Hello,

We sell docks and boundary wire for home gardens, and now need a robotic lawn mower to go with them. Our buyers have sloping lawns and want them cut without attention. Please design for 4,000 mowers a year.

It should cut at least 220 mm wide, travel at 25 m/min or more, and climb a 40% slope. The owner must be able to set the cut anywhere from 30 to 50 mm. We need 2.5 hours of mowing on a charge; plan on an average draw of 50 W. The mower must notice rain and go home, and take settings both at the machine and from a phone.

One person carries it and it has to pass under our garden shelter, so please stay within 600 x 460 x 280 mm and 11 kg. It lives outdoors all season, to IP44. It will push against walls and kerbs, and people will pick it up by either end.

Safety follows EN 50636-2-107. If someone presses stop, or picks the mower up by the front or the rear, the blade must be still within 2 seconds.

The dock exists and can't change. It gives 29.3 V at up to 2.3 A through two spring contacts, which meet the mower's front corners 64 mm above the lawn and 109 mm either side of its centre line. Each corner has to face 42 degrees outward from straight ahead. A contact may land 20 mm to either side of that point, and 5 mm above or below it.

Our plant is a plastics moulder with a small metal shop. No mould may have more than two slides, and assembly is by hand at one bench.

Regards

---

## What the slope, the walls and the hands ask

At the 11 kg limit the mower weighs 108 N. A 40% slope takes 40 N of that, and I allow a tenth of the wheel load, 10 N, for rolling in grass. On two wheels of 113 mm radius, 50 N is 2.8 N m each.

- **Wall or kerb:** both wheels at 6 N m peak push with 2 x 6 / 0.113 = 106 N.
- **Lifting:** 100 N at either end, just over the full weight of the 9.8 kg that I expect.
- **Energy:** 50 W for 2.5 h is 125 Wh.

## Where the weight and the blade go

| Choice | Taken | Alternative | Why it loses |
|---|---|---|---|
| Drive | Two driven rear wheels, one front caster | Driven wheels in front, caster behind | Climbing 40% needs a grip of 0.74 instead of 0.47 |
| Cutter | One 250 mm blade | Two 120 mm blades, overlapping by 20 mm | Same tip speed needs 5,800 rpm, and two motors, seals and height slides |
| Cutting height | Motor and blade slide together | Raise the body on its wheels | Three supports must move, two of them with live drives |
| Wheel support | Own shaft and bearings | Wheel on the gearmotor's shaft | The wheel's middle is 77 mm from the motor's face, and the reducer takes every blow |
| Energy | Two packs | One pack | 91 Wh lasts 1.8 h |

The grip figures use an estimated centre of gravity 92 mm ahead of the axle and 122 mm up. The caster touches the lawn 307 mm ahead of the axle. The packs stand on edge in the nose to keep it down. Uphill, the caster still carries about 13 N.

## Wheels that pull in wet grass

Each wheel has a 24 V brushless gearmotor, 77:1, giving 3 N m rated at 42 rpm. That is only 0.2 N m above the 2.8 N m, and 42 x 2π x 0.113 gives 29.8 m/min. An Oldham coupling, rated 6 N m, takes up 0.3 mm of offset between motor and wheel shaft.

The wheel shaft runs in two 6902 bearings in a housing outside the tub. With 50 N of weight and 53 N of push, the wheel load is 73 N. It acts 44 mm from the inner bearing, and the bearings are 11.5 mm apart, so the outer one sees 73 x 44 / 11.5 = 279 N. The shaft's smallest driving section, a hexagon 9.85 across, sees about 32 MPa at 6 N m, taken as a round bar. A lip seal and a skirt on the wheel keep water off the bearings.

## A blade that moves up and down through a sealed floor

The blade is a rigid four-armed star. At 2,800 rpm its tips run at 37 m/s; 0.2 N m is then 59 W. The motor stands in a 76 mm cup, which slides through an O-ring in the tub's floor.

An M6 x 1 screw, 50 mm off the cup's axis, moves it. The guide bears over 53 mm, so the cup can't jam until friction passes 53 / (2 x 50) = 0.53; a PTFE coat keeps it far below. The 0.2 mm of play lets the blade's tip move about 0.5 mm.

The cup's flange stops the cut at 25 mm, and two locked nuts on the screw stop it at 60 mm. The screw is turned from below with a socket key, so the hood needs no further hole.

A comb travels with the cup and reaches 4 mm below the cutting edge at every height. Its slots are 7 mm at the mouth.

## Knowing that it has been picked up

The caster's stem drops 10 mm when the nose is lifted, and magnets on top tell a Hall sensor inside the tub. The spring pushes with 4.2 N, well under the 13 N left on the caster uphill, so a climb doesn't read as a lift. In a kerb blow the 9.8 mm stem takes 106 N x 61.5 mm at the lower bush, and up to 46 N of weight x 18 mm of trail, which is about 80 MPa.

A foil in the rear guard senses a hand. The stop cap moves a magnet over a two-channel reed switch through the unbroken hood. Stop and lift act through hard-wired circuits, not the processor; relays part the blade motor from its driver and short it.

## Pieces, and what two slides allow

At 4,000 a year, moulds and dies suit the shaped pieces; flat ones are laser-cut or cut on a steel-rule die, and only the contacts get a press tool.

| Pieces | Material | Process |
|---|---|---|
| Shell, top panel, lid, grille, stop cap | ASA | injection moulded |
| Bumper; blade shield | PP; PP-GF30 | injection moulded |
| Tub, rear guard, wheel discs, caster fork and wheel | PA6-GF30 | injection moulded; tub and fork drilled, caster wheel bored |
| Drive tyres; caster tyre | NR; TPE | pressed; moulded over the wheel |
| Bearing housings, cutter guide, motor cup, caster bracket | aluminium A380 | die-cast, seats machined |
| Wheel shafts, caster stem; blade hub | stainless 303; aluminium 6061-T6 | turned |
| Height screw, rain pins | stainless 304 | cold-headed, threads rolled |
| Blade | stainless 420 | laser-cut, bent, hardened, ground |
| Charging contacts; battery strap | stainless 304 | stamped; laser-cut |
| Springs; display window | stainless 304; acrylic | coiled; laser-cut |
| Gaskets; battery pad | EPDM; foam | die-cut |
| Boards | FR4 | placed and soldered |

The tub spends its two slides on the wheel-drive pads, so the holes for key switch and cable glands are drilled in a jig. The bumper spends its two on the charging corners. Their faces point 42 degrees out, but the stud holes run at 45, so that the slides stand square to each other.

Motors, packs, bearings, seals, coupling, switches, display, keypad, radio module, tail coil and key label are bought. Seven cells in series suit the dock: 29.3 / 7 = 4.19 V a cell.

## Leads, assembly and service

The charging leads leave the cutting chamber through the bumper's deck and enter the tub by glands. Combs on the side walls hold the leads from the nose. The blade motor's lead has a slack loop for its travel. The cover's leads form one loom with one plug.

The tub is filled first: tail coil, gearmotors, cutter, packs and boards from above, the wheel shafts in their housings from the sides, and the caster from below. Bumper and guard follow while it is open, so their leads can be plugged in. The cover is built aside and closed onto a 4 mm silicone cord, squeezed by 0.9 mm, with eight screws from below. Wheels, shield and blade come last. In service one screw frees a wheel and four free the blade.

## Check against the brief

- **Size:** met, about 538 x 413 x 253 mm over bumper lip, guard and stop cap, within 600 x 460 x 280.
- **Mass:** met by estimate, 9.8 kg of the 11 allowed; weigh the first mower.
- **Cutting width:** met, 250 mm for at least 220.
- **Cutting height:** met, 25 to 60 mm for 30 to 50.
- **Speed:** met, 29.8 m/min at rated speed against 25.
- **40% slope:** torque not yet shown, 2.8 N m needed at 11 kg against 3 rated. The rolling drag in that is a guess and must be measured in grass; a higher reduction could add up to 19% of torque before the speed falls to 25 m/min. Grip of 0.47 to be tested; if the 5.5 mm lugs slip, they must be deeper.
- **2.5 h:** met at 50 W, 2 x 25.9 x 3.5 = 181 Wh, or 3.6 h with new packs and 2.5 h once they have aged to 69%. Cells of 2.5 Ah would give 130 Wh, only 4% to spare, and aged packs would fall short. The larger cells cost more and charge longer: 7 Ah at the dock's 2.3 A takes at least 3 h. The real draw is to be tested.
- **Dock:** met. The contact faces, centred 64 mm up and 109 mm out, reach 27 mm to each side and 8.5 mm up and down, where 20 and 5 are asked.
- **Rain, settings at the machine and by phone:** the hardware is there, in two sensing pins, keypad and display, and radio module; its software is to be tested.
- **Walls, kerbs and lifting:** to be tested at 106 and 100 N. Of the load path, only the wheel shaft and the caster stem are worked out above. Bumper, rear guard, caster fork and bracket, with their screws into the tub, must be worked out before release.
- **Blade still in 2 s:** to be tested; I estimate 1.5 s. Not met for a rear lift that misses the foil.
- **IP44 and EN 50636-2-107:** to be tested.
- **Two slides, hand assembly:** met. Tub and bumper take two slides each and no other mould takes more; at the bench, parts are screwed, pressed, clipped or glued.

Weak spots, with what is done about them or must still change:

- Nose-down on 40%, the drive wheels are light and need a grip of 0.74 to hold back. They may skid on a smooth surface, and there is no holding brake. Above 25%, where nose-down needs 0.42, the controller therefore descends tail first, which needs 0.47 on 40%. The other boundary coils sit in the nose, so one more stands on the tub's floor, 80 mm behind the axle; steering by it is to be tested. At rest, relays short the wheel motors too; how fast the mower still creeps on 40% must be tested, and if it runs off, the gearmotors need holding brakes.
- Setting the height means tipping the mower up and counting turns, 35 from end to end, with no scale. Hands are then near the blade, so tipping the mower past 35 degrees, where a 40% slope is 22, latches it off until START is pressed, and a label beside the key switch tells the owner to take the key out first. A height scale that can be read from below must still be added.
- A rear lift that misses the guard's foil is left to the tilt sensor. That must let a 40% slope pass, so the blade can run on with the tail raised, and the need is missed. A light feeler wheel behind the blade must drop when the tail rises, and trip the lift circuit as the caster does. Its arm, pivot and sensor have to be worked out, for rolling both ways, and its travel over hollows must be tested. The model that follows doesn't have it, which holds up its release.

design.py (build123d, millimetres) builds the pieces and their assembly, and ends with product, the parts list, where each made piece names the folder of its shop programs. Its other words: bodies: what moves as one, the first standing still; joins: how the copies of a body hold; joints: a tree, each at 0 in the pose drawn; holds_by: the pair that keeps a setting, or hand, or load; lifted: off the floor for this move; stops: copies that meet at the end of a range; couples: gears, screws, belts and cables; rolls: how it runs on the floor; springs: their two ends; cables: drawn only; order: each copy with the way it comes from, and how far; show: about six seconds of the product at work; along: threaded on before the wire is fixed; in_place: wound, tied or threaded where it sits; yearly: how many are made in a year; spec: the ratings, loads, sizes and flows of such a product; drives: what moves each axis; tools: tool points with their payload. Part 1 of 4:

FILE: design.py
"""Robotic lawn mower. x points forward from the rear axle, y to the mower's left, z up from the lawn."""

import math
from functools import cache

from build123d import *


WALL = 3  # large mouldings
TRIM_WALL = 2.2  # panel, lid, cap and grille
ROOT_R = 1.4  # where two moulded walls meet
DRAFT = 0.6  # on bosses, ribs and cored holes
PILOT = {2.9: 2.3, 3.5: 2.7, 4.2: 3.3}  # cored holes for the thread-forming screws
CAST_PILOT = {3.5: 3.1, 4.2: 3.7}  # the same in die castings
CLEAR = {2.9: 3.2, 3.5: 3.9, 4: 4.5, 4.2: 4.6, 5: 5.5, 6: 6.6}

# Shell: its lines from tail to nose, as (x, y, z)
CENTRE_LINE = [(-138, 0, 100), (-127, 0, 161), (-99, 0, 206), (-58, 0, 232), (3, 0, 244), (74, 0, 238), (169, 0, 218), (259, 0, 191), (320, 0, 162), (348, 0, 137), (361, 0, 103), (369, 0, 52)]
HOOD_CREASE = [(-133, 132, 100), (-122, 132, 157), (-94, 132, 202), (-56, 132, 228), (3, 131, 241), (75, 126, 235), (169, 118, 215), (265, 104, 184), (315, 94, 160), (343, 89, 134), (356, 92, 102), (364, 99, 52)]
CHEEK_FOOT = [(-120, 144, 95), (-107, 144, 150), (-79, 146, 185), (-35, 152, 200), (40, 161, 186), (120, 169, 165), (177, 162, 157), (239, 148, 148), (294, 129, 139), (321, 118, 127), (335, 116, 103), (349, 118, 45)]
SHOULDER = [(-110, 151, 90), (-98, 152, 143), (-71, 156, 176), (-28, 165, 187), (42, 180, 175), (116, 188, 160), (181, 180, 152), (242, 165, 144), (293, 142, 136), (319, 126, 124), (331, 121, 102), (345, 123, 42)]
FLANK_FOOT = [(-65, 166, 45), (0, 186, 45), (65, 199, 45), (128, 202, 45), (180, 194, 45), (234, 180, 45), (278, 164, 45), (312, 146, 45), (339, 129, 45)]
STATIONS = [(-30, a) for a in (-50, -43, -36, -28, -19, -10, 0)] + [(x, 0) for x in (5, 40, 75, 110, 145, 180, 214, 246, 275)] + [(300, a) for a in (0, 8, 16, 23, 30, 38, 47, 58)]  # (x, lean) of the section planes
STATION_Z = 25  # the section planes lean about this height
HOOD_STEP = (2.5, 4.5)  # out and down from the crease to the cheek
CHEEK_BULGE, FLANK_BULGE, CREASE_BLEND = 0.07, 0.015, 1.5
CHEEK_PANEL = [(20, 250), (30, 233), (55, 227), (75, 218), (90, 209), (102, 199), (121, 175), (177, 166), (232, 158), (283, 149), (290, 156), (300, 200)]  # sunk field on each cheek, in side view
CHEEK_PANEL_TOP = [(10, 137), (75, 132), (169, 124), (265, 110), (305, 102)]  # its upper edge, in plan
CHEEK_PANEL_DEPTH = 1.2
ARCH_OPENING, ARCH_TANGENT = 116, 8  # round the axle; ahead of the wheel it runs on straight
ARCH_START, ARCH_STEP = -15, 15  # a wheel arch has a section every 15 degrees round the axle, from its tongue to its tail
ARCH = [(137.5, 137), (129.5, 129), (127.5, 126.5), (125.5, 125), (123.5, 123.5), (122, 123), (122.5, 123.5), (124, 124), (125, 124), (125.5, 124), (125.5, 124), (125.5, 124), (125.5, 124)]  # radii of its bead and its crown
ARCH_ROOT_Y, ARCH_CROWN_Y, ARCH_CAMBER = 118, 160, 5  # the crown falls by the camber toward its root inside the shell
ARCH_LIP_Y, ARCH_LEAN = 206, 3  # the lip's face at the tongue's foot; it leans in toward the top
BEAD_WIDE, BEAD_HIGH, BEAD_ROLL = 10, 1.8, 4.5  # the lip's rolled bead: across, above the crown, and down the face
TAIL_Z, TONGUE_Z, TONGUE_X = 156, 84.5, 134.5  # lower edges: the tail, and the tongue ahead of each wheel
BELT_Z, BELT_X, BELT_SLOPE = 113, 128, 7.5  # the sloping plane where shell and bumper meet
SEAM = 0.3

# Top panel and lid
PANEL_WIDTH = [(-130, 77), (-30, 75), (13, 73), (56, 69), (101, 63), (153, 56), (206, 48), (280, 35)]  # (x, half width)
TROUGH_WIDTH = [(-130, 43), (13, 35), (175, 14)]
PANEL_HIGH = [(-130, 5.5), (80, 5.5), (145, 8), (180, 8), (260, 5.5)]  # (x, height above the hood)
PANEL_BEVEL, TROUGH_DEEP = 7, 1.8
PANEL_NOSE, PANEL_NOSE_Z, PANEL_NOSE_SLOPE = 260, 190.5, 20
LID_SEAM, LID_GAP, LID_END_Z = 13.5, 2.2, 195
HINGE_X, HINGE_Z, HINGE_D, HINGE_ARM_Y, HINGE_ARM, HINGE_LUG_Y, HINGE_LUG = 24, 243.5, 5, 46, 5, 52, 3.5
LID_OPEN, TAIL_LONG, TAIL_TOP, LID_STOP_X, LID_STOP_Z = 112, 29, 3, 5, 224  # open, the lid leans 12 degrees past its balance, and its tails bear on two ribs of the shell
CATCH_X, CATCH_D, CATCH_GAP, MAGNET_D, MAGNET_HIGH = -83, 8, 1.5, 6, 3  # the lid's two magnets and the wall between them; the stop cap's magnet
BAY_Y, BAY_FRONT, BAY_Z = 54, 31, 212  # keypad bay under the lid
SEAL_WASHER = 1  # under the rain pins' nuts and the screws of panel, guide and blade motor, which pass through sealed walls
DISPLAY_X, DISPLAY_Z, DISPLAY_HOLES, KEYPAD_X = -10, 200.5, (31, 75), -32
WINDOW, WINDOW_VIEW, WINDOW_T = (22, 68), (16, 62), 1.5  # the pane lies in a rebate round the opening
PANEL_BOSSES = [(33, 62, 233), (75, 39, 230), (214, 22, 195)]  # at the lid's pivots, the stop cap and the nose
PANEL_DRAINS, PANEL_DRAIN = [(0, -12), (0, -18), (40, 0)], 4  # each boss's well drains by a channel: to the keypad bay, the stop well and the hood's slope
STOP_X, STOP_D, STOP_TOP, STOP_TILT = 67, 44, 251, 7.5
COLLAR_Z, COLLAR_HIGH, COLLAR_R = 242.6, 1.3, 26  # raised ring round the stop cap
STOP_FLANGE_Z, STOP_WELL_Z, STOP_TRAVEL, STOP_STEM, STOP_SEAT_Z = 233, 217, 6, 10, 241
SLEEVE_Z, SLEEVE_TOP, SLEEVE_HALF = 201, 234, STOP_STEM / 2 + 0.15  # guides 27 mm of the cap's stem
SPRING_D, SPRING_WIRE = 24, 1.5
REED_X, REED_Y, REED_Z, REED_HOLES = STOP_X - 10, 7, SLEEVE_Z - 10, 16  # the magnet's pole comes down over one blade of each reed
LOOM_D, CLIP_AT, CLIP_REACH, CLIP_BAND = 7, (6.5, 70, 205), 11.5, 1.2  # the cover's leads are gathered in a P-clip
RADIO_X, RADIO_Y, RADIO_Z, RADIO_HOLES = 112, 66, 212, 62
RAIN_X, RAIN_Y, RAIN_WELL, RAIN_CORNER, RAIN_FLOOR = 162, 4.5, (155.5, 174, 8.5), 6, 223  # the pocket at the trough's end: rear, front, half width
RAIN_PIN_D, RAIN_PIN_HIGH, RAIN_HEAD = 4, 9.5, (5, 1.5)
RAIN_SEAT, RAIN_FOOT, RAIN_THREAD = 215.5, 6.6, 18  # the pocket stands on two feet in a well of the hood
RAIN_TERMINAL_Z = RAIN_SEAT - WALL - SEAL_WASHER
DRAIN_X, DRAIN_D = 171, 3
GRILLE_X, GRILLE_Z, GRILLE_TOP, GRILLE_LEAN = 372, 83.5, 136, 14
GRILLE_HALF, GRILLE_HALF_TOP, GRILLE_FRAME, GRILLE_SLATS, GRILLE_PITCH = 66, 56, 6, 9, 11
PEG_Y, PEG_Z, PEG_D, PEG_SEAT = 27.5, 106, 4, 354

# Bumper: (x, y) of its foot, (x, y) of its top, and the flare of its lip
BUMPER = [(120, 202, 120, 198, 0), (160, 198, 160, 193, 0), (195, 192, 195, 186, 0), (233, 184, 233, 177, 0), (270, 171, 270, 164, 1.5), (303, 153, 302, 148, 4), (336, 130, 333, 127, 4.5), (361, 106, 358, 102, 4.5), (379, 75, 374, 72, 4.5), (388, 38, 382, 36, 4), (390, 0, 384, 0, 4)]
BUMPER_Z, BUMPER_REAR = 49, 135
COMB_X, COMB_PITCH, COMB_SLOT, COMB_SLOTS, COMB_Z, COMB_END = 165, 14, 7, 9, 32, 299
SKIRT = [(84, 122, 135, 204), (45, 104, 155, 206), (33, 103, 156, 206.5)]  # (z, rear x, front x, outer y)
SKIRT_INNER = 168
VENT_FIELD = [(130, 120), (137, 78), (180, 75), (226, 73), (231, 76), (241, 110)]  # ribbed recess, in side view
VENT_RIB_X, VENT_PITCH, VENT_RIBS, VENT_DEEP = 141, 12, 8, 1.8
POD_AT, POD_ANGLE, POD_R, POD_HALF = (365, 109), 42, 110, 32
CONTACT_Z, CONTACT_ARC, CONTACT_HIGH, CONTACT_CORNER, CONTACT_T, CONTACT_SUNK, CONTACT_SEAT = 64, 28.5, 17, 4, 2, 1.3, 5.5
STUD_ANGLE, STUD_HOLE, STUD_RELIEF, STUD_LONG = 45, 4.8, 6.4, 16  # the studs' holes lie along the mould's slides
TERMINAL_SEAT = CONTACT_SEAT + 4  # on a washer and a nut, so that the terminal is clamped between metal faces
DECK_HOLE, DECK_HOLE_D = (346, 66), 7  # the charging leads leave the cutting chamber here
NOSE_DECK_X, NOSE_DECK = 165, 4.6  # the deck is thicker where it carries the nose
BRACKETS = [(160, 92), (255, 68)]  # screws from the bumper into the tub
GUARD_X, GUARD_Z, GUARD_FLOOR, GUARD_TOP, GUARD_WALL, GUARD_COVE = -144, 58, 61, 79.5, 4.2, 1.5
SCOOP_Y, SCOOP_R = 165, 8  # at each end the guard's back curls round into the lip of a scoop
SCOOP_SHOULDER = [(155, GUARD_TOP), (160, 79)]  # the rim's height before the curl, as (y, z)
SCOOP_CURL = [77.5, 74, 68.5, 64.5, 63, 62.5, 62.5]  # and every 30 degrees round it
CELL_X, CELL_Y, CELL_PITCH, CELL_TOP = -134.5, 146, 8.5, 69.5  # two ribbed cells brace the back of each scoop
SKID_Y, SKID_LONG, SKID_HIGH = 165, 6.5, 9
GUARD_FRONT, GUARD_PITCH, GUARD_ARM_Y, GUARD_SCREWS = -121, 24, 92, (-90, -72)
GRIP_X, GRIP_FOIL = -130, (8, 280, 0.3)  # a foil in the guard's trough senses a hand through the floor

# Drive wheels; z runs outward from the tyre's middle
AXLE_Z, WHEEL_Y, WHEEL_TURN = 113, 183, 9
TYRE_R, TYRE_BORE, TYRE_HALF = 107.5, 97.5, 17
LUGS, LUG_WIDE, LUG_GAP, LUG_TURN = 19, 7, 4, -5
DISC_R, DISC_Z, BOSS_D, BOSS_STEP = 94, 10, 36, (15, 0.7)
SPOKES, SCREW_R, POCKET_AT, POCKET_R, POCKET_OUT, POCKET_DEEP = 5, 74.5, 70.5, 33.5, 81, 3.5
POCKET_DISH = [(1, -3.2), (0.8, -1.8), (0.4, -0.6), (-0.3, 0.4)]  # a pocket's rounded side, as (share of the depth, outward)
WEB_R, WEB_T, WEB_GAP, HUB_D, HEX, HUB_FLOOR, WASHER_Z = 84, 6, 5, 20, 12, 11, 15.5

# Wheel drives; places along y from the centre plane
MOTOR_SEAT, SCREW_SEAT, PAD_Y = 106, 110, 121
GEARMOTOR_D, GEARBOX_LONG, GEARMOTOR_LONG, GEARMOTOR_PCD, GEARMOTOR_SHAFT, GEARMOTOR_SHAFT_D = 42, 48, 92, 35, 11, 10
MOTOR_PILOT, MOTOR_SHAFT_D, MOTOR_FLAT = 25, 8, 3.5
KEY, KEY_FROM, KEY_LONG, KEY_TOP = 3, 2.6, 8, 6.2  # parallel key DIN 6885 A 3 x 3 x 8
COUPLING_D, COUPLING_LONG, COUPLING_HUB, TENON, STUB_HEX, STUB_PLAY, STUB_LONG = 26, 25.6, 7.4, (7, 4), 10, 0.15, 8.5  # an Oldham coupling takes up 0.3 mm of offset between motor and wheel shaft
PAD_BORE, PAD_D, PAD_HOLES, GASKET_T, GASKET_GAP = 48, 56, (52, 46), 2, 1.5
COLLAR_Y, BEARING_Y, CLIP_Y, SEAL_Y, HOUSING_END, HEX_Y = 134, (135.5, 147), 154, 157, 165, 168
BEARING_D, BEARING_WIDE, WHEEL_SEAL_D = 28, 7, 30
BEARING_SEAT = BEARING_D - 0.02  # N7
SHAFT_D, COLLAR_D, CLIP_GROOVE, TRACK_D, END_THREAD = 15, 18, 14.3, 14, 14  # the bearings pass over the seal's track without touching it
SHAFT_START, SHAFT_END, JOURNAL_D = COLLAR_Y - STUB_LONG, WHEEL_Y + HUB_FLOOR, SHAFT_D + 0.005  # k5

# Tub
SEAL_LINE = [(-104, 114), (150, 114), (240, 100), (311, 60)]  # half of the seal's run, on the rim plane
SEAL_CORNER, SEAL_WIDE, SEAL_HIGH, SEAL_SQUEEZE, GROOVE_DEEP = 20, 4, 4, 0.9, 6
RIM_Z, RIM_SLOPE = 169, 6
FLOOR_Z, TUB_WALL = 84, 3.5
FLOOR_TOP = FLOOR_Z + TUB_WALL
TOWERS = [(-70, 124.5, 198), (60, 124.5, 214), (215, 114.5, 174), (285, 85.5, 153)]  # the cover's screws: x, y, top
PACK_X, PACK = 229, (70, 132, 21)  # the two packs stand on edge in the nose, and keep it down on a slope
SPRUE_X = 25
STRAP_Y, STRAP_WIDE, STRAP_T, PAD_T, PAD_LONG, PAD_CORNER = 84, 30, 3, 6, 120, 3
STRAP_Z = FLOOR_TOP + PACK[0] + PAD_T * 2 / 3
POST_DEEP = {2.9: 10, 4.2: 15.5}  # of the screw holes in the posts for boards and strap
MAIN_X, MAIN_Z, MAIN_SIZE, MAIN_HOLES, BOARD_T = 0, 146, (126, 188), (112, 176), 1.6
MAIN_PROPS = [(52, -14), (-44, 0)]  # two more posts prop the rows of sockets
RECEIVER_X, RECEIVER_Z, RECEIVER_SIZE, RECEIVER_HOLES = 281, 132, (42, 88), (28, 78)
BREATHER_AT = (-64, 0)
TAIL_COIL_AT, TAIL_COIL = (-80, 40), (16, 12)  # on the tub's floor; it finds the boundary wire when the mower descends tail first
KEY_LABEL_AT, KEY_LABEL = (15, 125), (50, 25, 0.3)  # (y, z) on the rear wall, beside the key switch
SWITCH_AT, SWITCH_HOLE, SWITCH_LUG, SWITCH_NOTCH = (-45, 125), 22.5, 11.5, 4  # (y, z) of the key switch in the rear wall
GRIP_GLAND, CHARGE_GLAND, GLAND_HOLE, GLAND_HIGH, GLAND_THREAD = (60, 104), (266, 115), 12.2, 21, 10  # (y, z) in the rear wall, (x, z) in the nose's two walls
LEAD_D, LEAD_COMB_X, LEAD_Y, LEAD_Z = 4, 140, (80, 86, 92, 98), 147  # the leads from the nose are pressed into a comb on each side wall
SOCKETS = {"front pack": (55, -72), "rear pack": (55, -56), "charge": (55, -40), "blade": (50.5, 17.5), "receiver": (56, 66),
           "key": (-47, -74), "right wheel": (-53, -22), "left wheel": (-53, 22), "grip": (-55, GRIP_GLAND[0]), "tail coil": (-55, TAIL_COIL_AT[1]), "cover": (-34, 85)}  # on the main board
RECEIVER_SOCKET = (-13, 0)
SINK_AT, SINK_WIDE, SINK_HIGH = (32, -4), 20, 10  # under the board, on the vias in the blade driver's thermal pad

# Cutting unit
CUTTER_X, CUT_LOW, CUT_HIGH, CUT_SET = 131, 25, 60, 45
CUP_D, CUP_ABOVE_EDGE, CUP_FLANGE_Z, CUP_FLANGE_R, CUP_TOP, CUP_FLOOR = 76, 21, 96, 53, 108, 12
GUIDE_TOP, TOP_STOP_Z = CUT_LOW + CUP_ABOVE_EDGE + CUP_FLANGE_Z, CUT_HIGH + CUP_ABOVE_EDGE
GUIDE_BORE, GUIDE_FLANGE_R, GUIDE_SCREW_R, ROD_R, ROD_Z, ROD_SEAT = 76.2, 68, 53, 45.5, 120, 5.98
GATE_FLAT = GUIDE_FLANGE_R - 1  # where the guide's gate is trimmed
LEADSCREW_R, LEADSCREW_D, LEADSCREW_THREAD, LEADSCREW_PITCH, LEADSCREW_HEX = 50, 8, 6, 1, 10  # the height screw: a turn of a 10 mm socket key is 1 mm of cutting height
STOP_NUT_Z, STOP_NUT = TOP_STOP_Z + CUP_TOP, 5.2  # two M6 nuts, locked against each other, meet the cup's ear at the highest cut, so that the key's thrust never reaches the E-clip
LEADSCREW_HEAD, LEADSCREW_NECK, LEADSCREW_RUN_OUT, LEADSCREW_TIP = (TOP_STOP_Z - 8.2, TOP_STOP_Z - 0.2), GUIDE_TOP - 8, GUIDE_TOP - 3, STOP_NUT_Z + 12
LEADSCREW_BLANK = LEADSCREW_THREAD - 0.65 * LEADSCREW_PITCH  # before the thread is rolled
LEADSCREW_JOURNAL, LEADSCREW_STEM, LEADSCREW_LEAD_IN = FLOOR_TOP + 5, 7, 15  # above the journal it is thinner, so that the clip's groove passes the O-ring without touching it
LEADSCREW_CLIP_Z, LEADSCREW_BORE, LEADSCREW_RECESS = FLOOR_TOP + 9, 8.1, (11.3, 2.7)  # it hangs on an E-clip; the recess takes an O-ring 8 x 2
LEADSCREW_GROOVE = (6, LEADSCREW_CLIP_Z - 0.05, 0.75)  # DIN 6799 6: diameter, height, width
BLADE_MOTOR_D, BLADE_MOTOR_LONG, BLADE_MOTOR_PCD, SHIELD_SCREW_R = 57, 72, 38, 31
ROTOR_D, ROTOR_LEAD_IN, BLADE_SEAL_D, BLADE_SEAL_Z = 12, (2.5, 20), 22, 4  # the lead-in (length, angle) opens the seal's lip
SHIELD_R, SHIELD_WALL, SHIELD_RIM = 133, 2.5, CUP_ABOVE_EDGE + 4  # the skirt reaches 4 mm below the cutting edge
SHIELD_CONE = (36, 48)  # it falls away from the cup between these radii, and stays clear of the tub at the highest cut
SHIELD_TEETH, SHIELD_SLOT, SHIELD_SLOT_TOP = 60, 7, 14  # its slots pass grass, but no finger
HUB_FLANGE_D, HUB_BOSS_D, HUB_SPIGOT_D, HUB_FLANGE, HUB_HIGH, HUB_SPIGOT, HUB_SET_Z, BLADE_PCD = 50, 22, 16, 6, 14, 3, 10, 36
BLADE_R, BLADE_T, BLADE_ROOT, BLADE_WIDE, BLADE_EDGE_R, BLADE_CORNER = 125, 2, 28, 38, 70, 20
BLADE_JOG, BLADE_JOG_R, BLADE_JOG_ANGLE, BLADE_BEND_R, BLADE_BEVEL, BLADE_LAND = 6, 42, 25, 4, 25, 0.2
ROTOR_SHOULDER = BLADE_JOG + BLADE_T + HUB_HIGH - CUP_ABOVE_EDGE - CUP_FLOOR - WALL  # from the motor's face
ROTOR_END = ROTOR_SHOULDER - HUB_HIGH - HUB_SPIGOT + 1

# Caster
CASTER_X, TRAIL, CASTER_R, CASTER_WIDE, CASTER_RIM, CASTER_DROP = 325, 18, 35, 24, 28, 10
FORK_GAP, FORK_TOP, FORK_BOSS_Z, TOWER_Z, TOWER_TOP, BUSH_D, BRACKET_T = 15, 77, 91, 92, 114, 12, 5
CASTER_SEAT = 18.94  # for 626 bearings, 19 across
STEM_D, STEM_Z, STEM_KNURL, STEM_THREAD = 10, 73, 16, 11
STEM_GRIP, STEM_RUN, STEM_LONG = STEM_D + 0.08, STEM_D - 0.2, TOWER_TOP + 1 + CASTER_DROP - STEM_Z  # the play lets it drop when wet and dirty
CASTER_SPRING_D, CASTER_SPRING_WIRE, LIFT_MAGNET = 22, 1.1, (6, 15, 5)
CASTER_SCREWS = [(280, 26), (296, 26)]


def tan(degrees):
    return math.tan(math.radians(degrees))


def polar(radius, degrees):
    return radius * math.cos(math.radians(degrees)), radius * math.sin(math.radians(degrees))


def both_sides(places):
    return [(x, side * y, *rest) for x, y, *rest in places for side in (1, -1)]


def corners(x, size):
    return both_sides([(x - size[0] / 2, size[1] / 2), (x + size[0] / 2, size[1] / 2)])


def along(table, x):
    """The value of a table of (x, value) rows at x."""
    (x0, v0), (x1, v1) = next(((a, b) for a, b in zip(table, table[1:]) if x <= b[0]), table[-2:])
    return v0 + (v1 - v0) * (x - x0) / (x1 - x0)


def outline(points, radius=0):
    wire = Wire.make_polygon(points)
    return wire.fillet_2d(radius, wire.vertices()) if radius > 0 else wire


class Post(BasePartObject):
    """A round boss or cored hole: d at z0, narrowing by the draft toward z1 (widening, if that is negative)."""

    def __init__(self, d, z0, z1, draft=DRAFT, mode=Mode.ADD):
        base, high = Plane((0, 0, z0), x_dir=(1, 0, 0), z_dir=(0, 0, z1 - z0)), abs(z1 - z0)
        super().__init__(Solid.make_cone(d / 2, d / 2 - high * tan(draft), high, base) if draft else Solid.make_cylinder(d / 2, high, base), mode=mode)


class Block(BasePartObject):
    """A drafted block with round upright corners: its sizes hold at z0, as for Post."""

    def __init__(self, x0, x1, y0, y1, z0, z1, radius=0, draft=1, mode=Mode.ADD):
        ends = [outline([(x0 + d, y0 + d, z), (x1 - d, y0 + d, z), (x1 - d, y1 - d, z), (x0 + d, y1 - d, z)], radius and max(radius - d, 0.3)) for z, d in ((z0, 0), (z1, abs(z1 - z0) * tan(draft)))]
        super().__init__(Solid.make_loft(ends, ruled=True), mode=mode)


class Turned(BasePartObject):
    """A profile of (radius, z) points, revolved about z; a third number rounds that corner."""

    def __init__(self, *profile, mode=Mode.ADD):
        section = Face(outline([(r, 0, z) for r, z, *_ in profile]))
        for r, z, radius in (point for point in profile if len(point) > 2):
            section = section.fillet_2d(radius, section.vertices().sort_by_distance((r, 0, z))[:1])
        super().__init__(Solid.revolve(section, 360, Axis.Z), mode=mode)


class Across(BasePartObject):
    """A side view of (x, z) points, extruded from y0 to y1."""

    def __init__(self, profile, y0=-300, y1=300, mode=Mode.ADD):
        super().__init__(Solid.extrude(Face(outline([(x, y0, z) for x, z in profile])), (0, y1 - y0, 0)), mode=mode)


class Rib(BasePartObject):
    """A radial rib along x: a side view of (x, z) points, thick at z0 and thinning by the draft away from there."""

    def __init__(self, profile, thick, z0, mode=Mode.ADD):
        taper = math.copysign(tan(DRAFT), max((z - z0 for _, z in profile), key=abs))
        sides = [outline([(x, side * (thick / 2 - (z - z0) * taper), z) for x, z in profile]) for side in (1, -1)]
        super().__init__(Solid.make_loft(sides, ruled=True), mode=mode)


def pair(shape):
    return [shape, shape.mirror(Plane.XZ)]


def belt(x):
    return BELT_Z - (x - BELT_X) * tan(BELT_SLOPE)


RIM = Plane((0, 0, RIM_Z), x_dir=(1, 0, -tan(RIM_SLOPE)), z_dir=(tan(RIM_SLOPE), 0, 1))


def seal_line(out):
    """The seal's run, flat, moved outward by out."""
    wire = outline(SEAL_LINE + [(x, -y) for x, y in reversed(SEAL_LINE)], SEAL_CORNER)
    return wire.offset_2d(out) if out else wire


def rim_prism(*levels):
    """A solid through the seal's run at each (outward, upward) offset from the tub's rim."""
    return Solid.make_loft([seal_line(out).moved(Pos(0, 0, up) * RIM.location) for out, up in levels], ruled=True)


# ---------------------------------------------------------------- shell


@cache
def station_points():
    """For each station: its plane, and where the shell's five lines pass through it, as (y, height)."""
    curves = [Edge.make_spline(row).geom_adaptor() for row in (CENTRE_LINE, HOOD_CREASE, CHEEK_FOOT, SHOULDER, FLANK_FOOT)]
    stations = []
    for x, lean in STATIONS:
        plane, points = Plane((x, 0, STATION_Z), x_dir=(0, 1, 0), z_dir=(1, 0, -tan(lean))), []
        for curve in curves:
            low, high = curve.FirstParameter(), curve.LastParameter()
            for _ in range(24):
                spot = Vector(curve.Value(middle := (low + high) / 2)) - plane.origin
                low, high = (middle, high) if spot.dot(plane.z_dir) < 0 else (low, middle)
            points.append(Vector(spot.Y, spot.dot(plane.y_dir)))
        stations.append((plane, points))
    return stations


def outward(a, b):
    return Vector(a.Y - b.Y, b.X - a.X).normalized()


def control_polygon(points):
    """Half a section, from the hood's middle down to the flank's foot; hood, cheek and flank bow out toward a control point."""
    centre, crease, cheek, shoulder, foot = points
    step = crease + Vector(HOOD_STEP[0], -HOOD_STEP[1])
    bow = lambda a, b, bulge: (a + b) / 2 + outward(a, b) * (2 * bulge * (b - a).length)
    return [Vector(0, 2 * centre.Y - crease.Y), crease, step, bow(step, cheek, CHEEK_BULGE), cheek, shoulder, bow(shoulder, foot, FLANK_BULGE), foot]


def inset_polygon(k, inset):
    """Station k's polygon, moved inward so that the wall is inset thick, square to the surface."""
    stations = station_points()
    plane, polygon = stations[k][0], control_polygon(stations[k][1])
    near = [[p.from_local_coords(v) for v in control_polygon(points)] for p, points in (stations[max(k - 1, 0)], stations[min(k + 1, len(stations) - 1)])]
    legs = []
    for first, last in ((0, 1), (1, 2), (2, 4), (4, 5), (5, 7)):
        run = near[1][first] + near[1][last] - near[0][first] - near[0][last]
        normal = run.cross(plane.from_local_coords(polygon[last]) - plane.from_local_coords(polygon[first])).normalized()
        deep = inset / math.sqrt(max(1 - normal.dot(plane.z_dir) ** 2, 0.3))
        legs += [(n := outward(polygon[i], polygon[i + 1]), n.dot(polygon[i]) - deep) for i in range(first, last)]
    legs = [(Vector(1, 0), 0), *legs, (Vector(0, 1), polygon[-1].Y - inset)]
    return [Vector(c * m.Y - d * n.Y, n.X * d - m.X * c) / (n.X * m.Y - n.Y * m.X) for (n, c), (m, d) in zip(legs, legs[1:])]


@cache
def shell_body(inset=0):
    """Hood, cheeks, shoulders and flanks as one solid; the outer face has its creases blended."""
    sections = []
    for k, (plane, _) in enumerate(station_points()):
        top, crease, step, cheek_bow, cheek, shoulder, flank_bow, foot = inset_polygon(k, inset)
        blend = lambda a, p, b: [p + (q - p).normalized() * min(CREASE_BLEND, 0.35 * (q - p).length) for q in (a, b)]
        if inset:
            runs = [[crease, step], [step, cheek_bow, cheek], [cheek, shoulder], [shoulder, flank_bow, foot]]
        else:
            (h0, h1), (c0, c1), (s0, s1) = blend(top, crease, step), blend(cheek_bow, cheek, shoulder), blend(cheek, shoulder, flank_bow)
            runs = [[h0, crease, h1], [h1, step], [step, cheek_bow, c0], [c0, cheek, c1], [c1, s0], [s0, shoulder, s1], [s1, flank_bow, foot]]
        flip = lambda p: Vector(-p.X, p.Y)
        runs = [[flip(runs[0][0]), top, runs[0][0]], *runs, [foot, flip(foot)], *([flip(p) for p in reversed(run)] for run in reversed(runs))]
        sections.append(Wire([Edge.make_bezier(*(plane.from_local_coords(p) for p in run)) for run in runs]))
    return Solid.make_loft(sections)


def arch_section(angle, bead, crown, inset):
    """The arch's outline in a plane through the axle: the crown, the bead and the lip's face."""

    def spot(radius, y=None, back=0):
        x, z = polar(radius, angle)
        return Vector(x, y or ARCH_LIP_Y - (AXLE_Z + z - TONGUE_Z) * tan(ARCH_LEAN) - back, AXLE_Z + z)

    root, valley = spot(crown - ARCH_CAMBER - inset, ARCH_ROOT_Y + inset), spot(bead - BEAD_HIGH - inset, back=BEAD_WIDE - inset / 3)
    roll = [valley, spot(bead + 0.9 - inset * 1.1, back=BEAD_WIDE * 0.65), spot(bead + 0.9 - inset * 1.1, back=inset), spot(bead - BEAD_ROLL, back=inset)]
    face = [roll[-1], spot(20, back=inset), spot(20, ARCH_ROOT_Y + inset), root]
    return Wire([Edge.make_spline([root, spot(crown - inset, ARCH_CROWN_Y), valley], parameters=[0, 0.55, 1]), Edge.make_bezier(*roll), *(Edge.make_line(a, b) for a, b in zip(face, face[1:]))])


@cache
def arch(inset=0):
    """The left wheel arch."""
    return Solid.make_loft([arch_section(ARCH_START + k * ARCH_STEP, *radii, inset) for k, radii in enumerate(ARCH)])


@cache
def below_shell():
    """All that lies under the shell's lower edge, with the two wheel openings."""
    touch = polar(ARCH_OPENING, ARCH_TANGENT)
    with BuildPart() as part:
        Across([(-250, 0), (-250, TAIL_Z), (80, TAIL_Z), (110, TONGUE_Z), (TONGUE_X - 1.5, TONGUE_Z), (TONGUE_X, belt(TONGUE_X) + SEAM), (450, belt(450) + SEAM), (450, 0)])
        with BuildSketch(Plane.XZ.offset(-140)):
            with Locations((0, AXLE_Z)):
                Circle(ARCH_OPENING)
                Polygon((0, 0), (0, -80), (touch[0] + 80 * tan(ARCH_TANGENT), touch[1] - 80), touch, align=None)
        opening = extrude(amount=-160, mode=Mode.PRIVATE)
        add(pair(opening))
    return part.part


def shell_wells(grow):
    """What is sunk into the hood: keypad bay, pockets for the lid's tails, stop well with its sleeve and drain, rain well, and the panel's screw wells with their drains."""
    with BuildPart() as wells:
        Block(-112, BAY_FRONT + grow, -BAY_Y - grow, BAY_Y + grow, BAY_Z - grow, 260, 3 + grow, -1)
        for side in (1, -1):
            Block(HINGE_X - 4, HINGE_X + TAIL_LONG + 3 + grow, *sorted((side * (HINGE_ARM_Y - 4 - grow), side * (BAY_Y + grow))), BAY_Z - grow, 260, 0, -1)
        with Locations((STOP_X, 0)):
            Post(STOP_D + 8 + 2 * grow, STOP_WELL_Z - grow, 260, -1)
            half = SLEEVE_HALF + grow
            Block(-half, half, -half, half, SLEEVE_Z - grow, 260, 1 + grow, -DRAFT)
        Block(STOP_X, RAIN_X, -3 - grow, 3 + grow, STOP_WELL_Z - grow, 260, 0, -1)
        Block(RAIN_WELL[0] - 4 - grow, RAIN_WELL[1] + 7 + grow, -RAIN_WELL[2] - 4 - grow, RAIN_WELL[2] + 4 + grow, RAIN_SEAT - grow, 260, 4 + grow, -1)
        half = PANEL_DRAIN / 2 + grow
        for (x, y, z), (ahead, aside) in zip(PANEL_BOSSES, PANEL_DRAINS):
            for side in (1, -1):
                with Locations((x, side * y)):
                    Post(9 + 2 * grow, z - grow, 260, -1)
                    Block(-half, ahead + half, *sorted((side * half, side * (aside - half))), z - grow, 260, 0, -1)
    return wells.part


def shell_room(wall):
    with BuildPart() as room:
        add(shell_body(wall))
        add(pair(arch(wall)))
        add(shell_wells(wall), mode=Mode.SUBTRACT)
    return room.part


def shell_fittings():
    """The sealing wall and the bosses that hang under the hood."""
    tip = SEAL_HIGH - GROOVE_DEEP - SEAL_SQUEEZE
    with BuildPart() as fittings:
        add(rim_prism((0.8, tip), (0.8 + 85 * tan(DRAFT), tip + 85)))
        add(rim_prism((-0.8, tip), (-0.8 - 85 * tan(DRAFT), tip + 85)), mode=Mode.SUBTRACT)
        bosses = [(x, y, z, 4.2) for x, y, z in both_sides(TOWERS)] + [(x, y, DISPLAY_Z, 2.9) for x, y in corners(DISPLAY_X, DISPLAY_HOLES)] + [(*CLIP_AT, 4.2)]
        bosses += [(REED_X, REED_Y + side * REED_HOLES / 2, REED_Z, 2.9) for side in (1, -1)] + [(RADIO_X + side * RADIO_HOLES / 2, RADIO_Y, RADIO_Z, 2.9) for side in (1, -1)]
        for x, y, z, screw in bosses:
            with Locations((x, y)):
                Post(2 * screw + 0.2, z, z + 40, -DRAFT)
                Post(PILOT[screw], z, z + 40, mode=Mode.SUBTRACT)
        with Locations((CATCH_X, 0)):
            Post(CATCH_D + 4, BAY_Z - CATCH_GAP - MAGNET_HIGH, BAY_Z, -1)
        for y in (PEG_Y, -PEG_Y):
            Block(PEG_SEAT, PEG_SEAT + 12, y - 6, y + 6, PEG_Z - 6, PEG_Z + 25, 0, -DRAFT)
        for y in (BAY_Y + 2, -BAY_Y - 6):
            Block(HINGE_X - 5, HINGE_X + 5, y, y + 4, HINGE_Z - 6, HINGE_Z + 5, 0, -1)
    return fittings.part


@cache
def shell_skin():
    with BuildPart() as field:
        Across(CHEEK_PANEL, 60, 220)
        with BuildSketch(Plane.XY.offset(120)):
            with BuildLine():
                Spline(*CHEEK_PANEL_TOP)
                Polyline(CHEEK_PANEL_TOP[-1], (CHEEK_PANEL_TOP[-1][0], 230), (CHEEK_PANEL_TOP[0][0], 230), CHEEK_PANEL_TOP[0])
            make_face()
        extrude(amount=140, dir=(0, 0, 1), mode=Mode.INTERSECT)
        add(shell_body(CHEEK_PANEL_DEPTH), mode=Mode.SUBTRACT)
    with BuildPart() as skin:
        add(shell_body())
        add(pair(field.part), mode=Mode.SUBTRACT)
        add(pair(arch()))
    return skin.part


def hinge_pins(d, y0, y1):
    return pair(Solid.make_cylinder(d / 2, y1 - y0, Plane((HINGE_X, y0, HINGE_Z), z_dir=(0, 1, 0))))


@cache
def make_shell():
    with BuildPart() as room:
        add(shell_room(WALL))
        add(shell_fittings(), mode=Mode.SUBTRACT)
    with BuildPart() as wells:
        add(shell_wells(0))
        add(hinge_pins(HINGE_D + 0.4, BAY_Y - 1, BAY_Y + 4))
        with Locations((LID_STOP_X, HINGE_ARM_Y), (LID_STOP_X, -HINGE_ARM_Y)):  # stops of the open lid
            Block(-14, -0.03, -2, 2, LID_STOP_Z, BAY_Z - 1, 0, -DRAFT, mode=Mode.SUBTRACT)
        with Locations((STOP_X, 0)):  # square sleeve of the stop cap
            half = SLEEVE_HALF + 2.4
            Block(-half, half, -half, half, STOP_WELL_Z - 1, SLEEVE_TOP, 3, DRAFT, mode=Mode.SUBTRACT)
            Block(-SLEEVE_HALF, SLEEVE_HALF, -SLEEVE_HALF, SLEEVE_HALF, SLEEVE_Z, 260, 1, -DRAFT)
    with BuildPart() as shell:
        add(shell_skin())
        add(wells.part, mode=Mode.SUBTRACT)
        add(below_shell(), mode=Mode.SUBTRACT)
        add(room.part, mode=Mode.SUBTRACT)
        with BuildSketch(Plane.XY.offset(BAY_Z)):  # opening for the display, and the slot for the keypad's tail, which the keypad seals
            with Locations((DISPLAY_X, 0)):
                RectangleRounded(*WINDOW_VIEW, 1)
            with Locations((KEYPAD_X - 18, 0)):
                RectangleRounded(6.5, 18, 1)
        extrude(amount=-WALL - 0.5, mode=Mode.SUBTRACT)
        with BuildSketch(Plane.XY.offset(BAY_Z)):  # rebate for the pane
            with Locations((DISPLAY_X, 0)):
                RectangleRounded(*WINDOW, 1.5)
        extrude(amount=-WINDOW_T, mode=Mode.SUBTRACT)
        with Locations((CATCH_X, 0, BAY_Z - CATCH_GAP)):
            Post(CATCH_D + 0.2, 0, -MAGNET_HIGH - 0.5, 0, mode=Mode.SUBTRACT)
        for x, y, z, d in [(x, y, z, CLEAR[3.5]) for x, y, z in both_sides(PANEL_BOSSES)] + [(RAIN_X, y, RAIN_SEAT, 3.2) for y in (RAIN_Y, -RAIN_Y)]:
            with Locations((x, y)):
                Post(d, z + 1, z - WALL - 1, 0, mode=Mode.SUBTRACT)
        with Locations(*(Plane((PEG_SEAT, y, PEG_Z), z_dir=(1, 0, 0)) for y in (PEG_Y, -PEG_Y))):
            Post(PEG_D + 0.4, -1, 12, 0, mode=Mode.SUBTRACT)
    return shell.part


# ---------------------------------------------------------------- top panel, lid, stop cap and grille


def hood_loft(section, until):
    """A solid along the hood; section(x, hood) gives half its outline, where hood(y) is the hood's height at y."""
    wires = []
    for plane, (centre, crease, *_) in station_points()[1:until]:
        points = section(plane.from_local_coords(centre).X, lambda y: centre.Y - (centre.Y - crease.Y) * (y / crease.X) ** 2)
        wires.append(outline([plane.from_local_coords(p) for p in points + [(-y, h) for y, h in reversed(points)]]))
    return Solid.make_loft(wires)


@cache
def under_panel(lift):
    """All that lies under the panel's edge."""
    wires = []
    for plane, (centre, crease, *_) in station_points()[:18]:
        y, edge = crease.X, crease.Y + lift
        runs = [[(-y, edge), (0, 2 * (centre.Y + lift) - edge), (y, edge)], [(y, edge), (y, 40)], [(y, 40), (-y, 40)], [(-y, 40), (-y, edge)]]
        wires.append(Wire([Edge.make_bezier(*(plane.from_local_coords(p) for p in run)) for run in runs]))
    return Solid.make_loft(wires)


@cache
def panel_body(inset):
    """Panel and lid as one raised strip with bevelled edges, a shallow trough and a blunt nose."""

    def strip(x, hood):
        half = along(PANEL_WIDTH, x) - inset
        return [(half - PANEL_BEVEL + inset * 0.6, hood(0) + along(PANEL_HIGH, x) - inset), (half, hood(half) + 1.6 - inset * 0.4), (half + 0.4, hood(half) - 8 - inset)]

    def trough(x, hood):
        half, top = along(TROUGH_WIDTH, x) + inset / 2, hood(0) + along(PANEL_HIGH, x)
        return [(half + 6, top + 6), (half - 2, top - TROUGH_DEEP - inset)]

    slope = Plane((PANEL_NOSE, 0, PANEL_NOSE_Z), x_dir=(1, 0, -tan(PANEL_NOSE_SLOPE)), z_dir=(tan(PANEL_NOSE_SLOPE), 0, 1))
    with BuildPart() as nose:
        Block(-80, 80, -70, 70, -30, 30, 0, 0)
        plan = lambda back, z: outline([(x - back, side * y, z) for side in (1, -1) for x, y in [(-100, 110), (-7, 38), (-1.5, 31), (0, 22)][::side]])
        add(Solid.make_loft([plan(inset - 41.5 * tan(PANEL_NOSE_SLOPE + 2), -40), plan(inset, 1.5), plan(inset + 25, 31)], ruled=True), mode=Mode.SUBTRACT)
    with BuildPart() as hollow:
        add(hood_loft(trough, 13))
        Block(RAIN_WELL[0] - inset, RAIN_WELL[1] + 20, -RAIN_WELL[2] - inset, RAIN_WELL[2] + inset, RAIN_FLOOR - inset, 240, RAIN_CORNER + inset, -4)
        Block(RAIN_WELL[1] - 2.5 + inset, 300, -60, 60, 150, 260, 0, 2, mode=Mode.SUBTRACT)
    with BuildPart() as body:
        add(hood_loft(strip, 16))
        add(nose.part.moved(slope.location), mode=Mode.SUBTRACT)
        add(hollow.part, mode=Mode.SUBTRACT)
    return body.part


@cache
def panel_and_lid():
    with BuildPart() as strip:
        add(panel_body(0))
        add(panel_body(TRIM_WALL), mode=Mode.SUBTRACT)
    with BuildPart() as well:  # the rain well reaches down into the hood
        Block(RAIN_WELL[0] - 3, RAIN_WELL[1] + 3.5, -RAIN_WELL[2] - 3.5, RAIN_WELL[2] + 3.5, RAIN_SEAT, 240, 0, 0)
    with BuildPart() as under:
        add(under_panel(SEAM))
        add(well.part, mode=Mode.SUBTRACT)
    return strip.part - under.part


def under_strip(*features):
    """Bosses and lugs, cut off in the middle of the strip's wall."""
    with BuildPart() as clipped:
        add(features)
        add(hood_loft(lambda x, hood: [(90, hood(0) + 40), (90, hood(0) + along(PANEL_HIGH, x) - 1.9)], 16), mode=Mode.SUBTRACT)
    return clipped.part


@cache
def make_top_panel():
    with BuildPart() as fittings:
        for x, y, z in both_sides(PANEL_BOSSES):
            with Locations((x, y)):
                Post(7, z, z + 20, -DRAFT)
                Post(PILOT[3.5], z, z + 20, mode=Mode.SUBTRACT)
        with Locations((STOP_X, 0)):
            Post(STOP_D + 5, STOP_FLANGE_Z, 255, -DRAFT)
        for y in (BAY_Y + 0.5, -BAY_Y - 4):
            Block(HINGE_X - 5, HINGE_X + 5, y, y + 3.5, HINGE_Z, HINGE_Z + 10, 0, -1)
        add(hinge_pins(HINGE_D + 0.4, BAY_Y - 1, BAY_Y + 6), mode=Mode.SUBTRACT)
    with BuildPart() as panel:
        add(panel_and_lid())
        Across([(-200, 100), (LID_SEAM - 2, 100), (LID_SEAM + 0.2, 260), (-200, 260)], mode=Mode.SUBTRACT)
        add(under_strip(fittings.part))
        with Locations(Pos(STOP_X, 0, COLLAR_Z) * Rot(0, STOP_TILT + 1, 0)):
            Turned((STOP_D / 2 - 1, -1), (COLLAR_R + 0.6, -1), (COLLAR_R - 0.6, COLLAR_HIGH - 0.4), (COLLAR_R - 1.4, COLLAR_HIGH), (STOP_D / 2 - 1, COLLAR_HIGH))
        with Locations((STOP_X, 0)):
            Post(STOP_D + 0.8, STOP_FLANGE_Z - 1, 255, -DRAFT, mode=Mode.SUBTRACT)
        with Locations((RAIN_X, RAIN_Y), (RAIN_X, -RAIN_Y)):
            Post(RAIN_FOOT, RAIN_SEAT, RAIN_FLOOR - 1, -1)
            Post(3.2, RAIN_SEAT - 1, RAIN_FLOOR + 1, 0, mode=Mode.SUBTRACT)
        with Locations((DRAIN_X, 0)):  # the pocket drains onto the hood's slope
            Post(DRAIN_D, RAIN_SEAT - 1, RAIN_FLOOR + 1, 0, mode=Mode.SUBTRACT)
    return panel.part


def lid_edge(z):
    return LID_SEAM - LID_GAP - (z - HINGE_Z) * tan(3.2), z


def gooseneck_hollow():
    """The upper side of a gooseneck, from its tail, down ahead of the pivot and back to the lid's edge. The open lid has the panel's edge in this hollow."""
    return [(HINGE_X + x, HINGE_Z + z) for x, z in ((TAIL_LONG, -TAIL_TOP), (12, 0), (3.3, 0), (2.5, -13.5), (-8, -13.5))] + [lid_edge(HINGE_Z - 8), lid_edge(HINGE_Z + 10)]


def on_lid_stop(z):
    """From the pivot, the point of the shut lid that meets the stop ribs at this height when it is open."""
    point = Vector(LID_STOP_X - HINGE_X, 0, z - HINGE_Z).rotate(Axis.Y, -LID_OPEN)
    return point.X, point.Z


@cache
def make_lid():
    with BuildPart() as fittings:  # goosenecks, the cranked lugs that carry the pivots, and the magnet's post
        from_pivot = lambda *points: [(HINGE_X + x, HINGE_Z + z) for x, z in points]
        with Locations((0, HINGE_ARM_Y), (0, -HINGE_ARM_Y)):
            Rib(from_pivot((-62.3, 10), (-62, -5), (-17, -18), (-7, -24), (7, -24), (16, -19), on_lid_stop(LID_STOP_Z + 2), on_lid_stop(LID_STOP_Z - 3.8)) + gooseneck_hollow(), HINGE_ARM, HINGE_Z + 10)
        with Locations((0, HINGE_LUG_Y), (0, -HINGE_LUG_Y)):
            Rib(from_pivot((-2.3, 0), (6, 0), (5.8, -4.5), (2, -4.5), (-1.8, -1.6)), HINGE_LUG, HINGE_Z)
        for side in (1, -1):
            Block(HINGE_X + 3.5, HINGE_X + 12, *sorted((side * HINGE_ARM_Y, side * (HINGE_LUG_Y + 1))), HINGE_Z, HINGE_Z - 5)
        add(hinge_pins(HINGE_D, HINGE_LUG_Y - 1, BAY_Y + 3.7))
        with Locations((CATCH_X, 0)):
            Post(CATCH_D + 3, BAY_Z, BAY_Z + 15, -1)
            Post(CATCH_D + 0.2, BAY_Z, BAY_Z + MAGNET_HIGH, 0, mode=Mode.SUBTRACT)
            Post(CATCH_D - 0.8, BAY_Z, BAY_Z + 15, mode=Mode.SUBTRACT)
    with BuildPart() as lid:
        add(panel_and_lid())
        Across([(-200, LID_END_Z), lid_edge(LID_END_Z), lid_edge(260), (-200, 260)], mode=Mode.INTERSECT)
        add(under_strip(fittings.part))
    return lid.part


@cache
def make_stop_cap():
    r, top, tip = STOP_D / 2, Pos(0, 0, STOP_TOP) * Rot(0, STOP_TILT, 0), SLEEVE_Z + STOP_TRAVEL
    with BuildPart() as room:
        Post(STOP_D - 2 * TRIM_WALL + 0.3, STOP_FLANGE_Z - 3, STOP_TOP + 5, 0.8)
        with Locations(top):
            Post(80, -TRIM_WALL - 0.5, 20, 0, mode=Mode.SUBTRACT)
        fillet(room.edges().sort_by(Axis.Z)[-1], ROOT_R)
        half = STOP_STEM / 2  # square stem with the magnet, and four ribs that seat the spring
        Block(-half, half, -half, half, tip, STOP_TOP + 5, 1, -DRAFT, mode=Mode.SUBTRACT)
        with PolarLocations(0, 4):
            Rib([(3, STOP_SEAT_Z), (r, STOP_SEAT_Z), (r, STOP_TOP + 5), (3, STOP_TOP + 5)], 1.5, STOP_TOP + 5, mode=Mode.SUBTRACT)
    with BuildPart() as cap:
        Post(STOP_D + 0.2, STOP_FLANGE_Z, STOP_TOP + 5, 0.8)
        with BuildPart(mode=Mode.SUBTRACT):
            with Locations(top):
                Turned((0, 0), (10, -0.1), (17, -0.5), (19.5, -1.1), (21, -2.2), (23.5, -6.5), (40, -6.5), (40, 15), (0, 15))
        Post(STOP_D + 5, STOP_FLANGE_Z, STOP_FLANGE_Z - 2, 1)
        Block(-half, half, -half, half, tip, STOP_FLANGE_Z, 1, -DRAFT)
        add(room.part, mode=Mode.SUBTRACT)
        Post(MAGNET_D + 0.2, tip, tip + MAGNET_HIGH, 0, mode=Mode.SUBTRACT)
        Post(MAGNET_D - 0.6, tip, STOP_TOP - 4, mode=Mode.SUBTRACT)
    return cap.part


def grille_face(back, inset, radius):
    """The grille's outline, back behind its leaning face; it widens rearward for the draft."""
    grow = back * tan(3) - inset
    rows = [(GRILLE_HALF + grow, GRILLE_Z + inset - back * tan(1)), (GRILLE_HALF_TOP + grow, GRILLE_TOP + grow)]
    points = [(GRILLE_X - back - (z - GRILLE_Z) * tan(GRILLE_LEAN), y, z) for y, z in rows + [(-y, z) for y, z in reversed(rows)]]
    return outline(points, radius)


def grille_body(inset):
    with BuildPart() as body:
        if inset:
            add(Solid.make_loft([grille_face(40, inset, 2), grille_face(2 + inset, inset, 2)], ruled=True))
            fillet(body.faces().sort_by(Axis.X)[-1].edges(), ROOT_R)
        else:
            add(Solid.make_loft([grille_face(30, 0, 4), grille_face(1.5, 0, 4), grille_face(0, 1.5, 2.5)], ruled=True))
    return body.part

@cache
def make_grille():
    with BuildPart() as sunk:
        add(Solid.make_loft([grille_face(-1, GRILLE_FRAME - 0.5, 2), grille_face(2, GRILLE_FRAME + 0.5, 2)], ruled=True))
        with Locations(Pos(GRILLE_X, 0, GRILLE_Z) * Rot(0, 90 - GRILLE_LEAN, 0)):
            with GridLocations(0, GRILLE_PITCH, 1, GRILLE_SLATS):
                Block(-70, 10, -1.5, 1.5, -3, -0.3, 0, 12, mode=Mode.SUBTRACT)
    with BuildPart() as grille:
        add(grille_body(0))
        add(sunk.part, mode=Mode.SUBTRACT)
        add(grille_body(TRIM_WALL), mode=Mode.SUBTRACT)
        add(shell_body(-0.1), mode=Mode.SUBTRACT)
        with Locations(*(Plane((PEG_SEAT, y, PEG_Z), z_dir=(1, 0, 0)) for y in (PEG_Y, -PEG_Y))):
            Post(PEG_D + 0.22, 9.5, -4)
    return grille.part


# ---------------------------------------------------------------- bumper, contacts and rear guard


@cache
def bumper_body(inset):
    rows = BUMPER + [(xf, -yf, xt, -yt, flare) for xf, yf, xt, yt, flare in reversed(BUMPER[:-1])]

    def ring(height, out, flared=0):
        points = []
        for k, (xf, yf, xt, yt, flare) in enumerate(rows):
            before, after = rows[max(k - 1, 0)], rows[min(k + 1, len(rows) - 1)]
            normal = Vector(before[1] - after[1], after[0] - before[0]).normalized()
            share = (height(xt) - BUMPER_Z) / (belt(xt) - 3 - BUMPER_Z)
            p = Vector(xf + (xt - xf) * share, yf + (yt - yf) * share) + normal * (out - inset + flare * flared)
            points.append(Vector(p.X, p.Y, height(p.X)))
        return Wire([Edge.make_spline(points, parameters=list(range(len(points)))), Edge.make_line(points[-1], points[0])])

    rings = [ring(lambda x: 22 - inset, 0, 1), ring(lambda x: BUMPER_Z + 2.5 - inset / 2, 0, 1), ring(lambda x: BUMPER_Z + 7 - inset / 2, 0)]
    rings += [ring(lambda x: belt(x) - 2.5 - inset * 0.6, 0), ring(lambda x: belt(x) - inset, -2.5 + inset * 0.4)]
    return Solid.make_loft(rings, ruled=True)


def pod_plane(side):
    """At the middle of a contact pod: z points out of the bumper, y up."""
    out = Vector(*polar(1, side * POD_ANGLE))
    return Plane((POD_AT[0], side * POD_AT[1], CONTACT_Z), x_dir=(-out.Y, out.X, 0), z_dir=out)


def pod(inset):
    """The left contact pod."""

    def ring(z, back, rear):
        radius, half = POD_R - back - inset, POD_HALF - inset
        spot = lambda u, deep=0: pod_plane(1).from_local_coords((u, 0, math.sqrt(radius**2 - u**2) - POD_R - deep))
        points = [spot(-half + back / 4), spot(0), spot(half - rear), spot(half - rear + 2, 16 + inset), spot(-half + back / 4 - 2, 16 + inset)]
        points = [Vector(p.X, p.Y, z(p.X)) for p in points]
        return Wire([Edge.make_three_point_arc(*points[:3]), *(Edge.make_line(a, b) for a, b in zip(points[2:], points[3:] + points[:1]))])

    return Solid.make_loft([ring(lambda x: 40 - inset, -1.2, -3), ring(lambda x: belt(x) - 4.5 - inset * 0.6, 0.7, 4), ring(lambda x: belt(x) - 0.6 - inset, 4.7 - inset * 0.4, 5)], ruled=True)


def skirt(inset):
    """The left skirt ahead of the wheel."""
    rows = [(z - inset * (k != 1), x0 + inset * 1.1, x1 - inset * 1.1, y - inset, SKIRT_INNER + inset - k * 0.7) for k, (z, x0, x1, y) in enumerate(SKIRT)]
    return Solid.make_loft([outline([(x0, y0, z), (x1, y0, z), (x1, y1, z), (x0, y1, z)], 3.5 - inset) for z, x0, x1, y1, y0 in rows], ruled=True)


def bumper_brackets(grow, reach):
    """Channels that dip from the deck to pass under the tub."""
    with BuildPart() as brackets:
        for x, y in BRACKETS:
            Block(x - 9 - grow, x + 9 + grow, y - reach, y + 32 + grow, FLOOR_Z - grow, 125, 0, -3)
    return pair(brackets.part)


def bumper_room(wall):
    with BuildPart() as room:
        add(bumper_body(wall))
        add(pair(pod(wall)))
        Across([(0, 0), (BUMPER_REAR + wall - 1, 0), (BUMPER_REAR + wall + 0.5, 130), (0, 130)], mode=Mode.SUBTRACT)
        with BuildPart() as passage:  # the rear wall is open where the blade turns
            Block(100, 160, -150, 150, 0, 130, 0, 3)
            Across([(90, belt(90) - wall), (170, belt(170) - wall), (170, 140), (90, 140)], mode=Mode.SUBTRACT)
        add(pair(skirt(wall)))
        deck = wall * NOSE_DECK / WALL
        Across([(NOSE_DECK_X - 15, belt(NOSE_DECK_X - 15)), (NOSE_DECK_X, belt(NOSE_DECK_X) - deck), (400, belt(400) - deck), (400, 130)], mode=Mode.SUBTRACT)
        add(bumper_brackets(wall, 20), mode=Mode.SUBTRACT)
    return room.part


def below_bumper():
    """All that lies under the bumper's lower edge, with the slots of the combs."""
    edge = [(60, 0), (60, SKIRT[-1][0]), (COMB_X - COMB_SLOT / 2 - 1, SKIRT[-1][0])]
    for k in range(COMB_SLOTS):
        x = COMB_X + k * COMB_PITCH
        edge += [(x - COMB_SLOT / 2, BUMPER_Z + 1), (x + COMB_SLOT / 2, BUMPER_Z + 1), (x + COMB_SLOT / 2 + 1, COMB_Z), (x + COMB_PITCH - COMB_SLOT / 2 - 1, COMB_Z)]
    with BuildPart() as part:
        Across(edge[:-1] + [(COMB_END - 8, COMB_Z), (COMB_END - 5, BUMPER_Z - 5), (COMB_END, BUMPER_Z), (450, BUMPER_Z), (450, 0)])
    return part.part


def contact_shape(grow, inner, outer):
    """A rounded strip on the pod's curve, between two radii, in the pod's plane."""
    with BuildPart() as strip:
        for z in (-15, 15):
            with BuildSketch(Plane.XY.offset(z)):
                RectangleRounded(2 * (POD_R + z) * tan(CONTACT_ARC / 2) + 2 * grow, CONTACT_HIGH + 2 * grow, CONTACT_CORNER + grow)
        loft()
        with BuildSketch(Plane.XZ):
            with Locations((0, -POD_R)):
                Circle(outer)
                Circle(inner, mode=Mode.SUBTRACT)
        extrude(amount=20, both=True, mode=Mode.INTERSECT)
    return strip.part


def tub_opening():
    with BuildPart() as opening:
        add(rim_prism((-4.9, -110), (1.8, 0)))
        Block(-200, 400, -150, 150, 0, FLOOR_Z, 0, 0, mode=Mode.SUBTRACT)
    return opening.part


def stud_hole(side, deep):
    with BuildPart() as hole:
        with Locations(Rot(0, side * (STUD_ANGLE - POD_ANGLE), 0)):
            Post(STUD_HOLE, -deep, 3, 0)
            Post(STUD_RELIEF, -CONTACT_SUNK - 1.2, 3, 0)
    return hole.part


@cache
def make_bumper():
    with BuildPart() as vents:
        Across(VENT_FIELD, 150, 220)
        for k in range(VENT_RIBS):
            x = VENT_RIB_X + k * VENT_PITCH
            Across([(x - 1.3, 70), (x + 1.3, 70), (x + 0.7, 125), (x - 0.7, 125)], 150, 220, mode=Mode.SUBTRACT)
        add(bumper_body(VENT_DEEP), mode=Mode.SUBTRACT)
    with BuildPart() as bumper:
        add(bumper_body(0))
        add(pair(vents.part), mode=Mode.SUBTRACT)
        Across([(0, 0), (BUMPER_REAR - 1, 0), (BUMPER_REAR + 0.5, 130), (0, 130)], mode=Mode.SUBTRACT)
        add(pair(skirt(0)) + pair(pod(0)))
        add(bumper_room(WALL), mode=Mode.SUBTRACT)
        add(below_bumper(), mode=Mode.SUBTRACT)
        with BuildPart(mode=Mode.SUBTRACT):  # the deck's opening for the tub and the caster
            add(tub_opening())
            with Locations((CASTER_X, 0)):
                Post(66, 60, 120, -1)
            Block(270, CASTER_X, -40, 40, 70, 120, 0, -1)
        add(bumper_brackets(0, 25), mode=Mode.SUBTRACT)
        for x, y in BRACKETS:
            for side in (1, -1):
                Block(x - 14, x + 14, *sorted((side * (y - 22), side * (y - 8))), FLOOR_Z - WALL - 1, FLOOR_Z + 1, 0, 0, mode=Mode.SUBTRACT)
        with Locations(*both_sides(BRACKETS)):
            Post(CLEAR[4.2], FLOOR_Z - WALL - 1, FLOOR_Z + 1, 0, mode=Mode.SUBTRACT)
        with Locations(*((x, y) for x, y, _ in both_sides(TOWERS[2:]))):  # the driver reaches the cover's screws
            Post(11, 70, 120, -1, mode=Mode.SUBTRACT)
        with Locations(*both_sides([DECK_HOLE])):
            Post(DECK_HOLE_D, 75, 100, -1, mode=Mode.SUBTRACT)
        for side in (1, -1):
            with Locations(pod_plane(side)):
                with Locations(Rot(-90, 0, 0)):
                    Block(-7, 7, 2.8, CONTACT_SEAT, -7, 15.5, 0, 0)
                add(contact_shape(0.4, POD_R - CONTACT_SUNK, POD_R + 6), mode=Mode.SUBTRACT)
                add(stud_hole(side, 10), mode=Mode.SUBTRACT)
    return bumper.part


@cache
def make_contact():
    with BuildPart() as contact:
        add(contact_shape(0, POD_R - CONTACT_SUNK, POD_R - CONTACT_SUNK + CONTACT_T))
    return contact.part


def guard_arms(inset):
    with BuildPart() as arms:
        for y in (GUARD_ARM_Y, -GUARD_ARM_Y):
            Block(GUARD_FRONT - 3 + inset, GUARD_SCREWS[1] + 10 - inset, y - 11 + inset, y + 11 - inset, FLOOR_Z - inset, GUARD_Z - 2 * inset, 4 - inset, -1)
    return arms.part


def below_guard():
    with BuildPart() as part:
        Across([(-200, 20), (-200, GUARD_Z), (GUARD_FRONT + 4, GUARD_Z), (GUARD_SCREWS[1] + 5, FLOOR_Z - 9), (0, FLOOR_Z - 9), (0, 20)])
    return part.part


def guard_rim(y, curl, top):
    """A section of the guard's wall with its round rim; curl turns it about the scoop's middle."""
    plane = Plane((GUARD_X + SCOOP_R, y, 0), x_dir=(*polar(-1, -curl), 0), z_dir=(*polar(1, 90 - curl), 0))
    r = GUARD_WALL / 2 - (top - GUARD_Z) * tan(1.2)
    foot, edge, crest, inner, heel = (plane.from_local_coords((SCOOP_R - GUARD_WALL / 2 + out, z)) for out, z in ((GUARD_WALL / 2, GUARD_Z - 1), (r, top - r), (0, top), (-r, top - r), (-GUARD_WALL / 2, GUARD_Z - 1)))
    return Wire([Edge.make_line(foot, edge), Edge.make_three_point_arc(edge, crest, inner), Edge.make_line(inner, heel), Edge.make_line(heel, foot)])
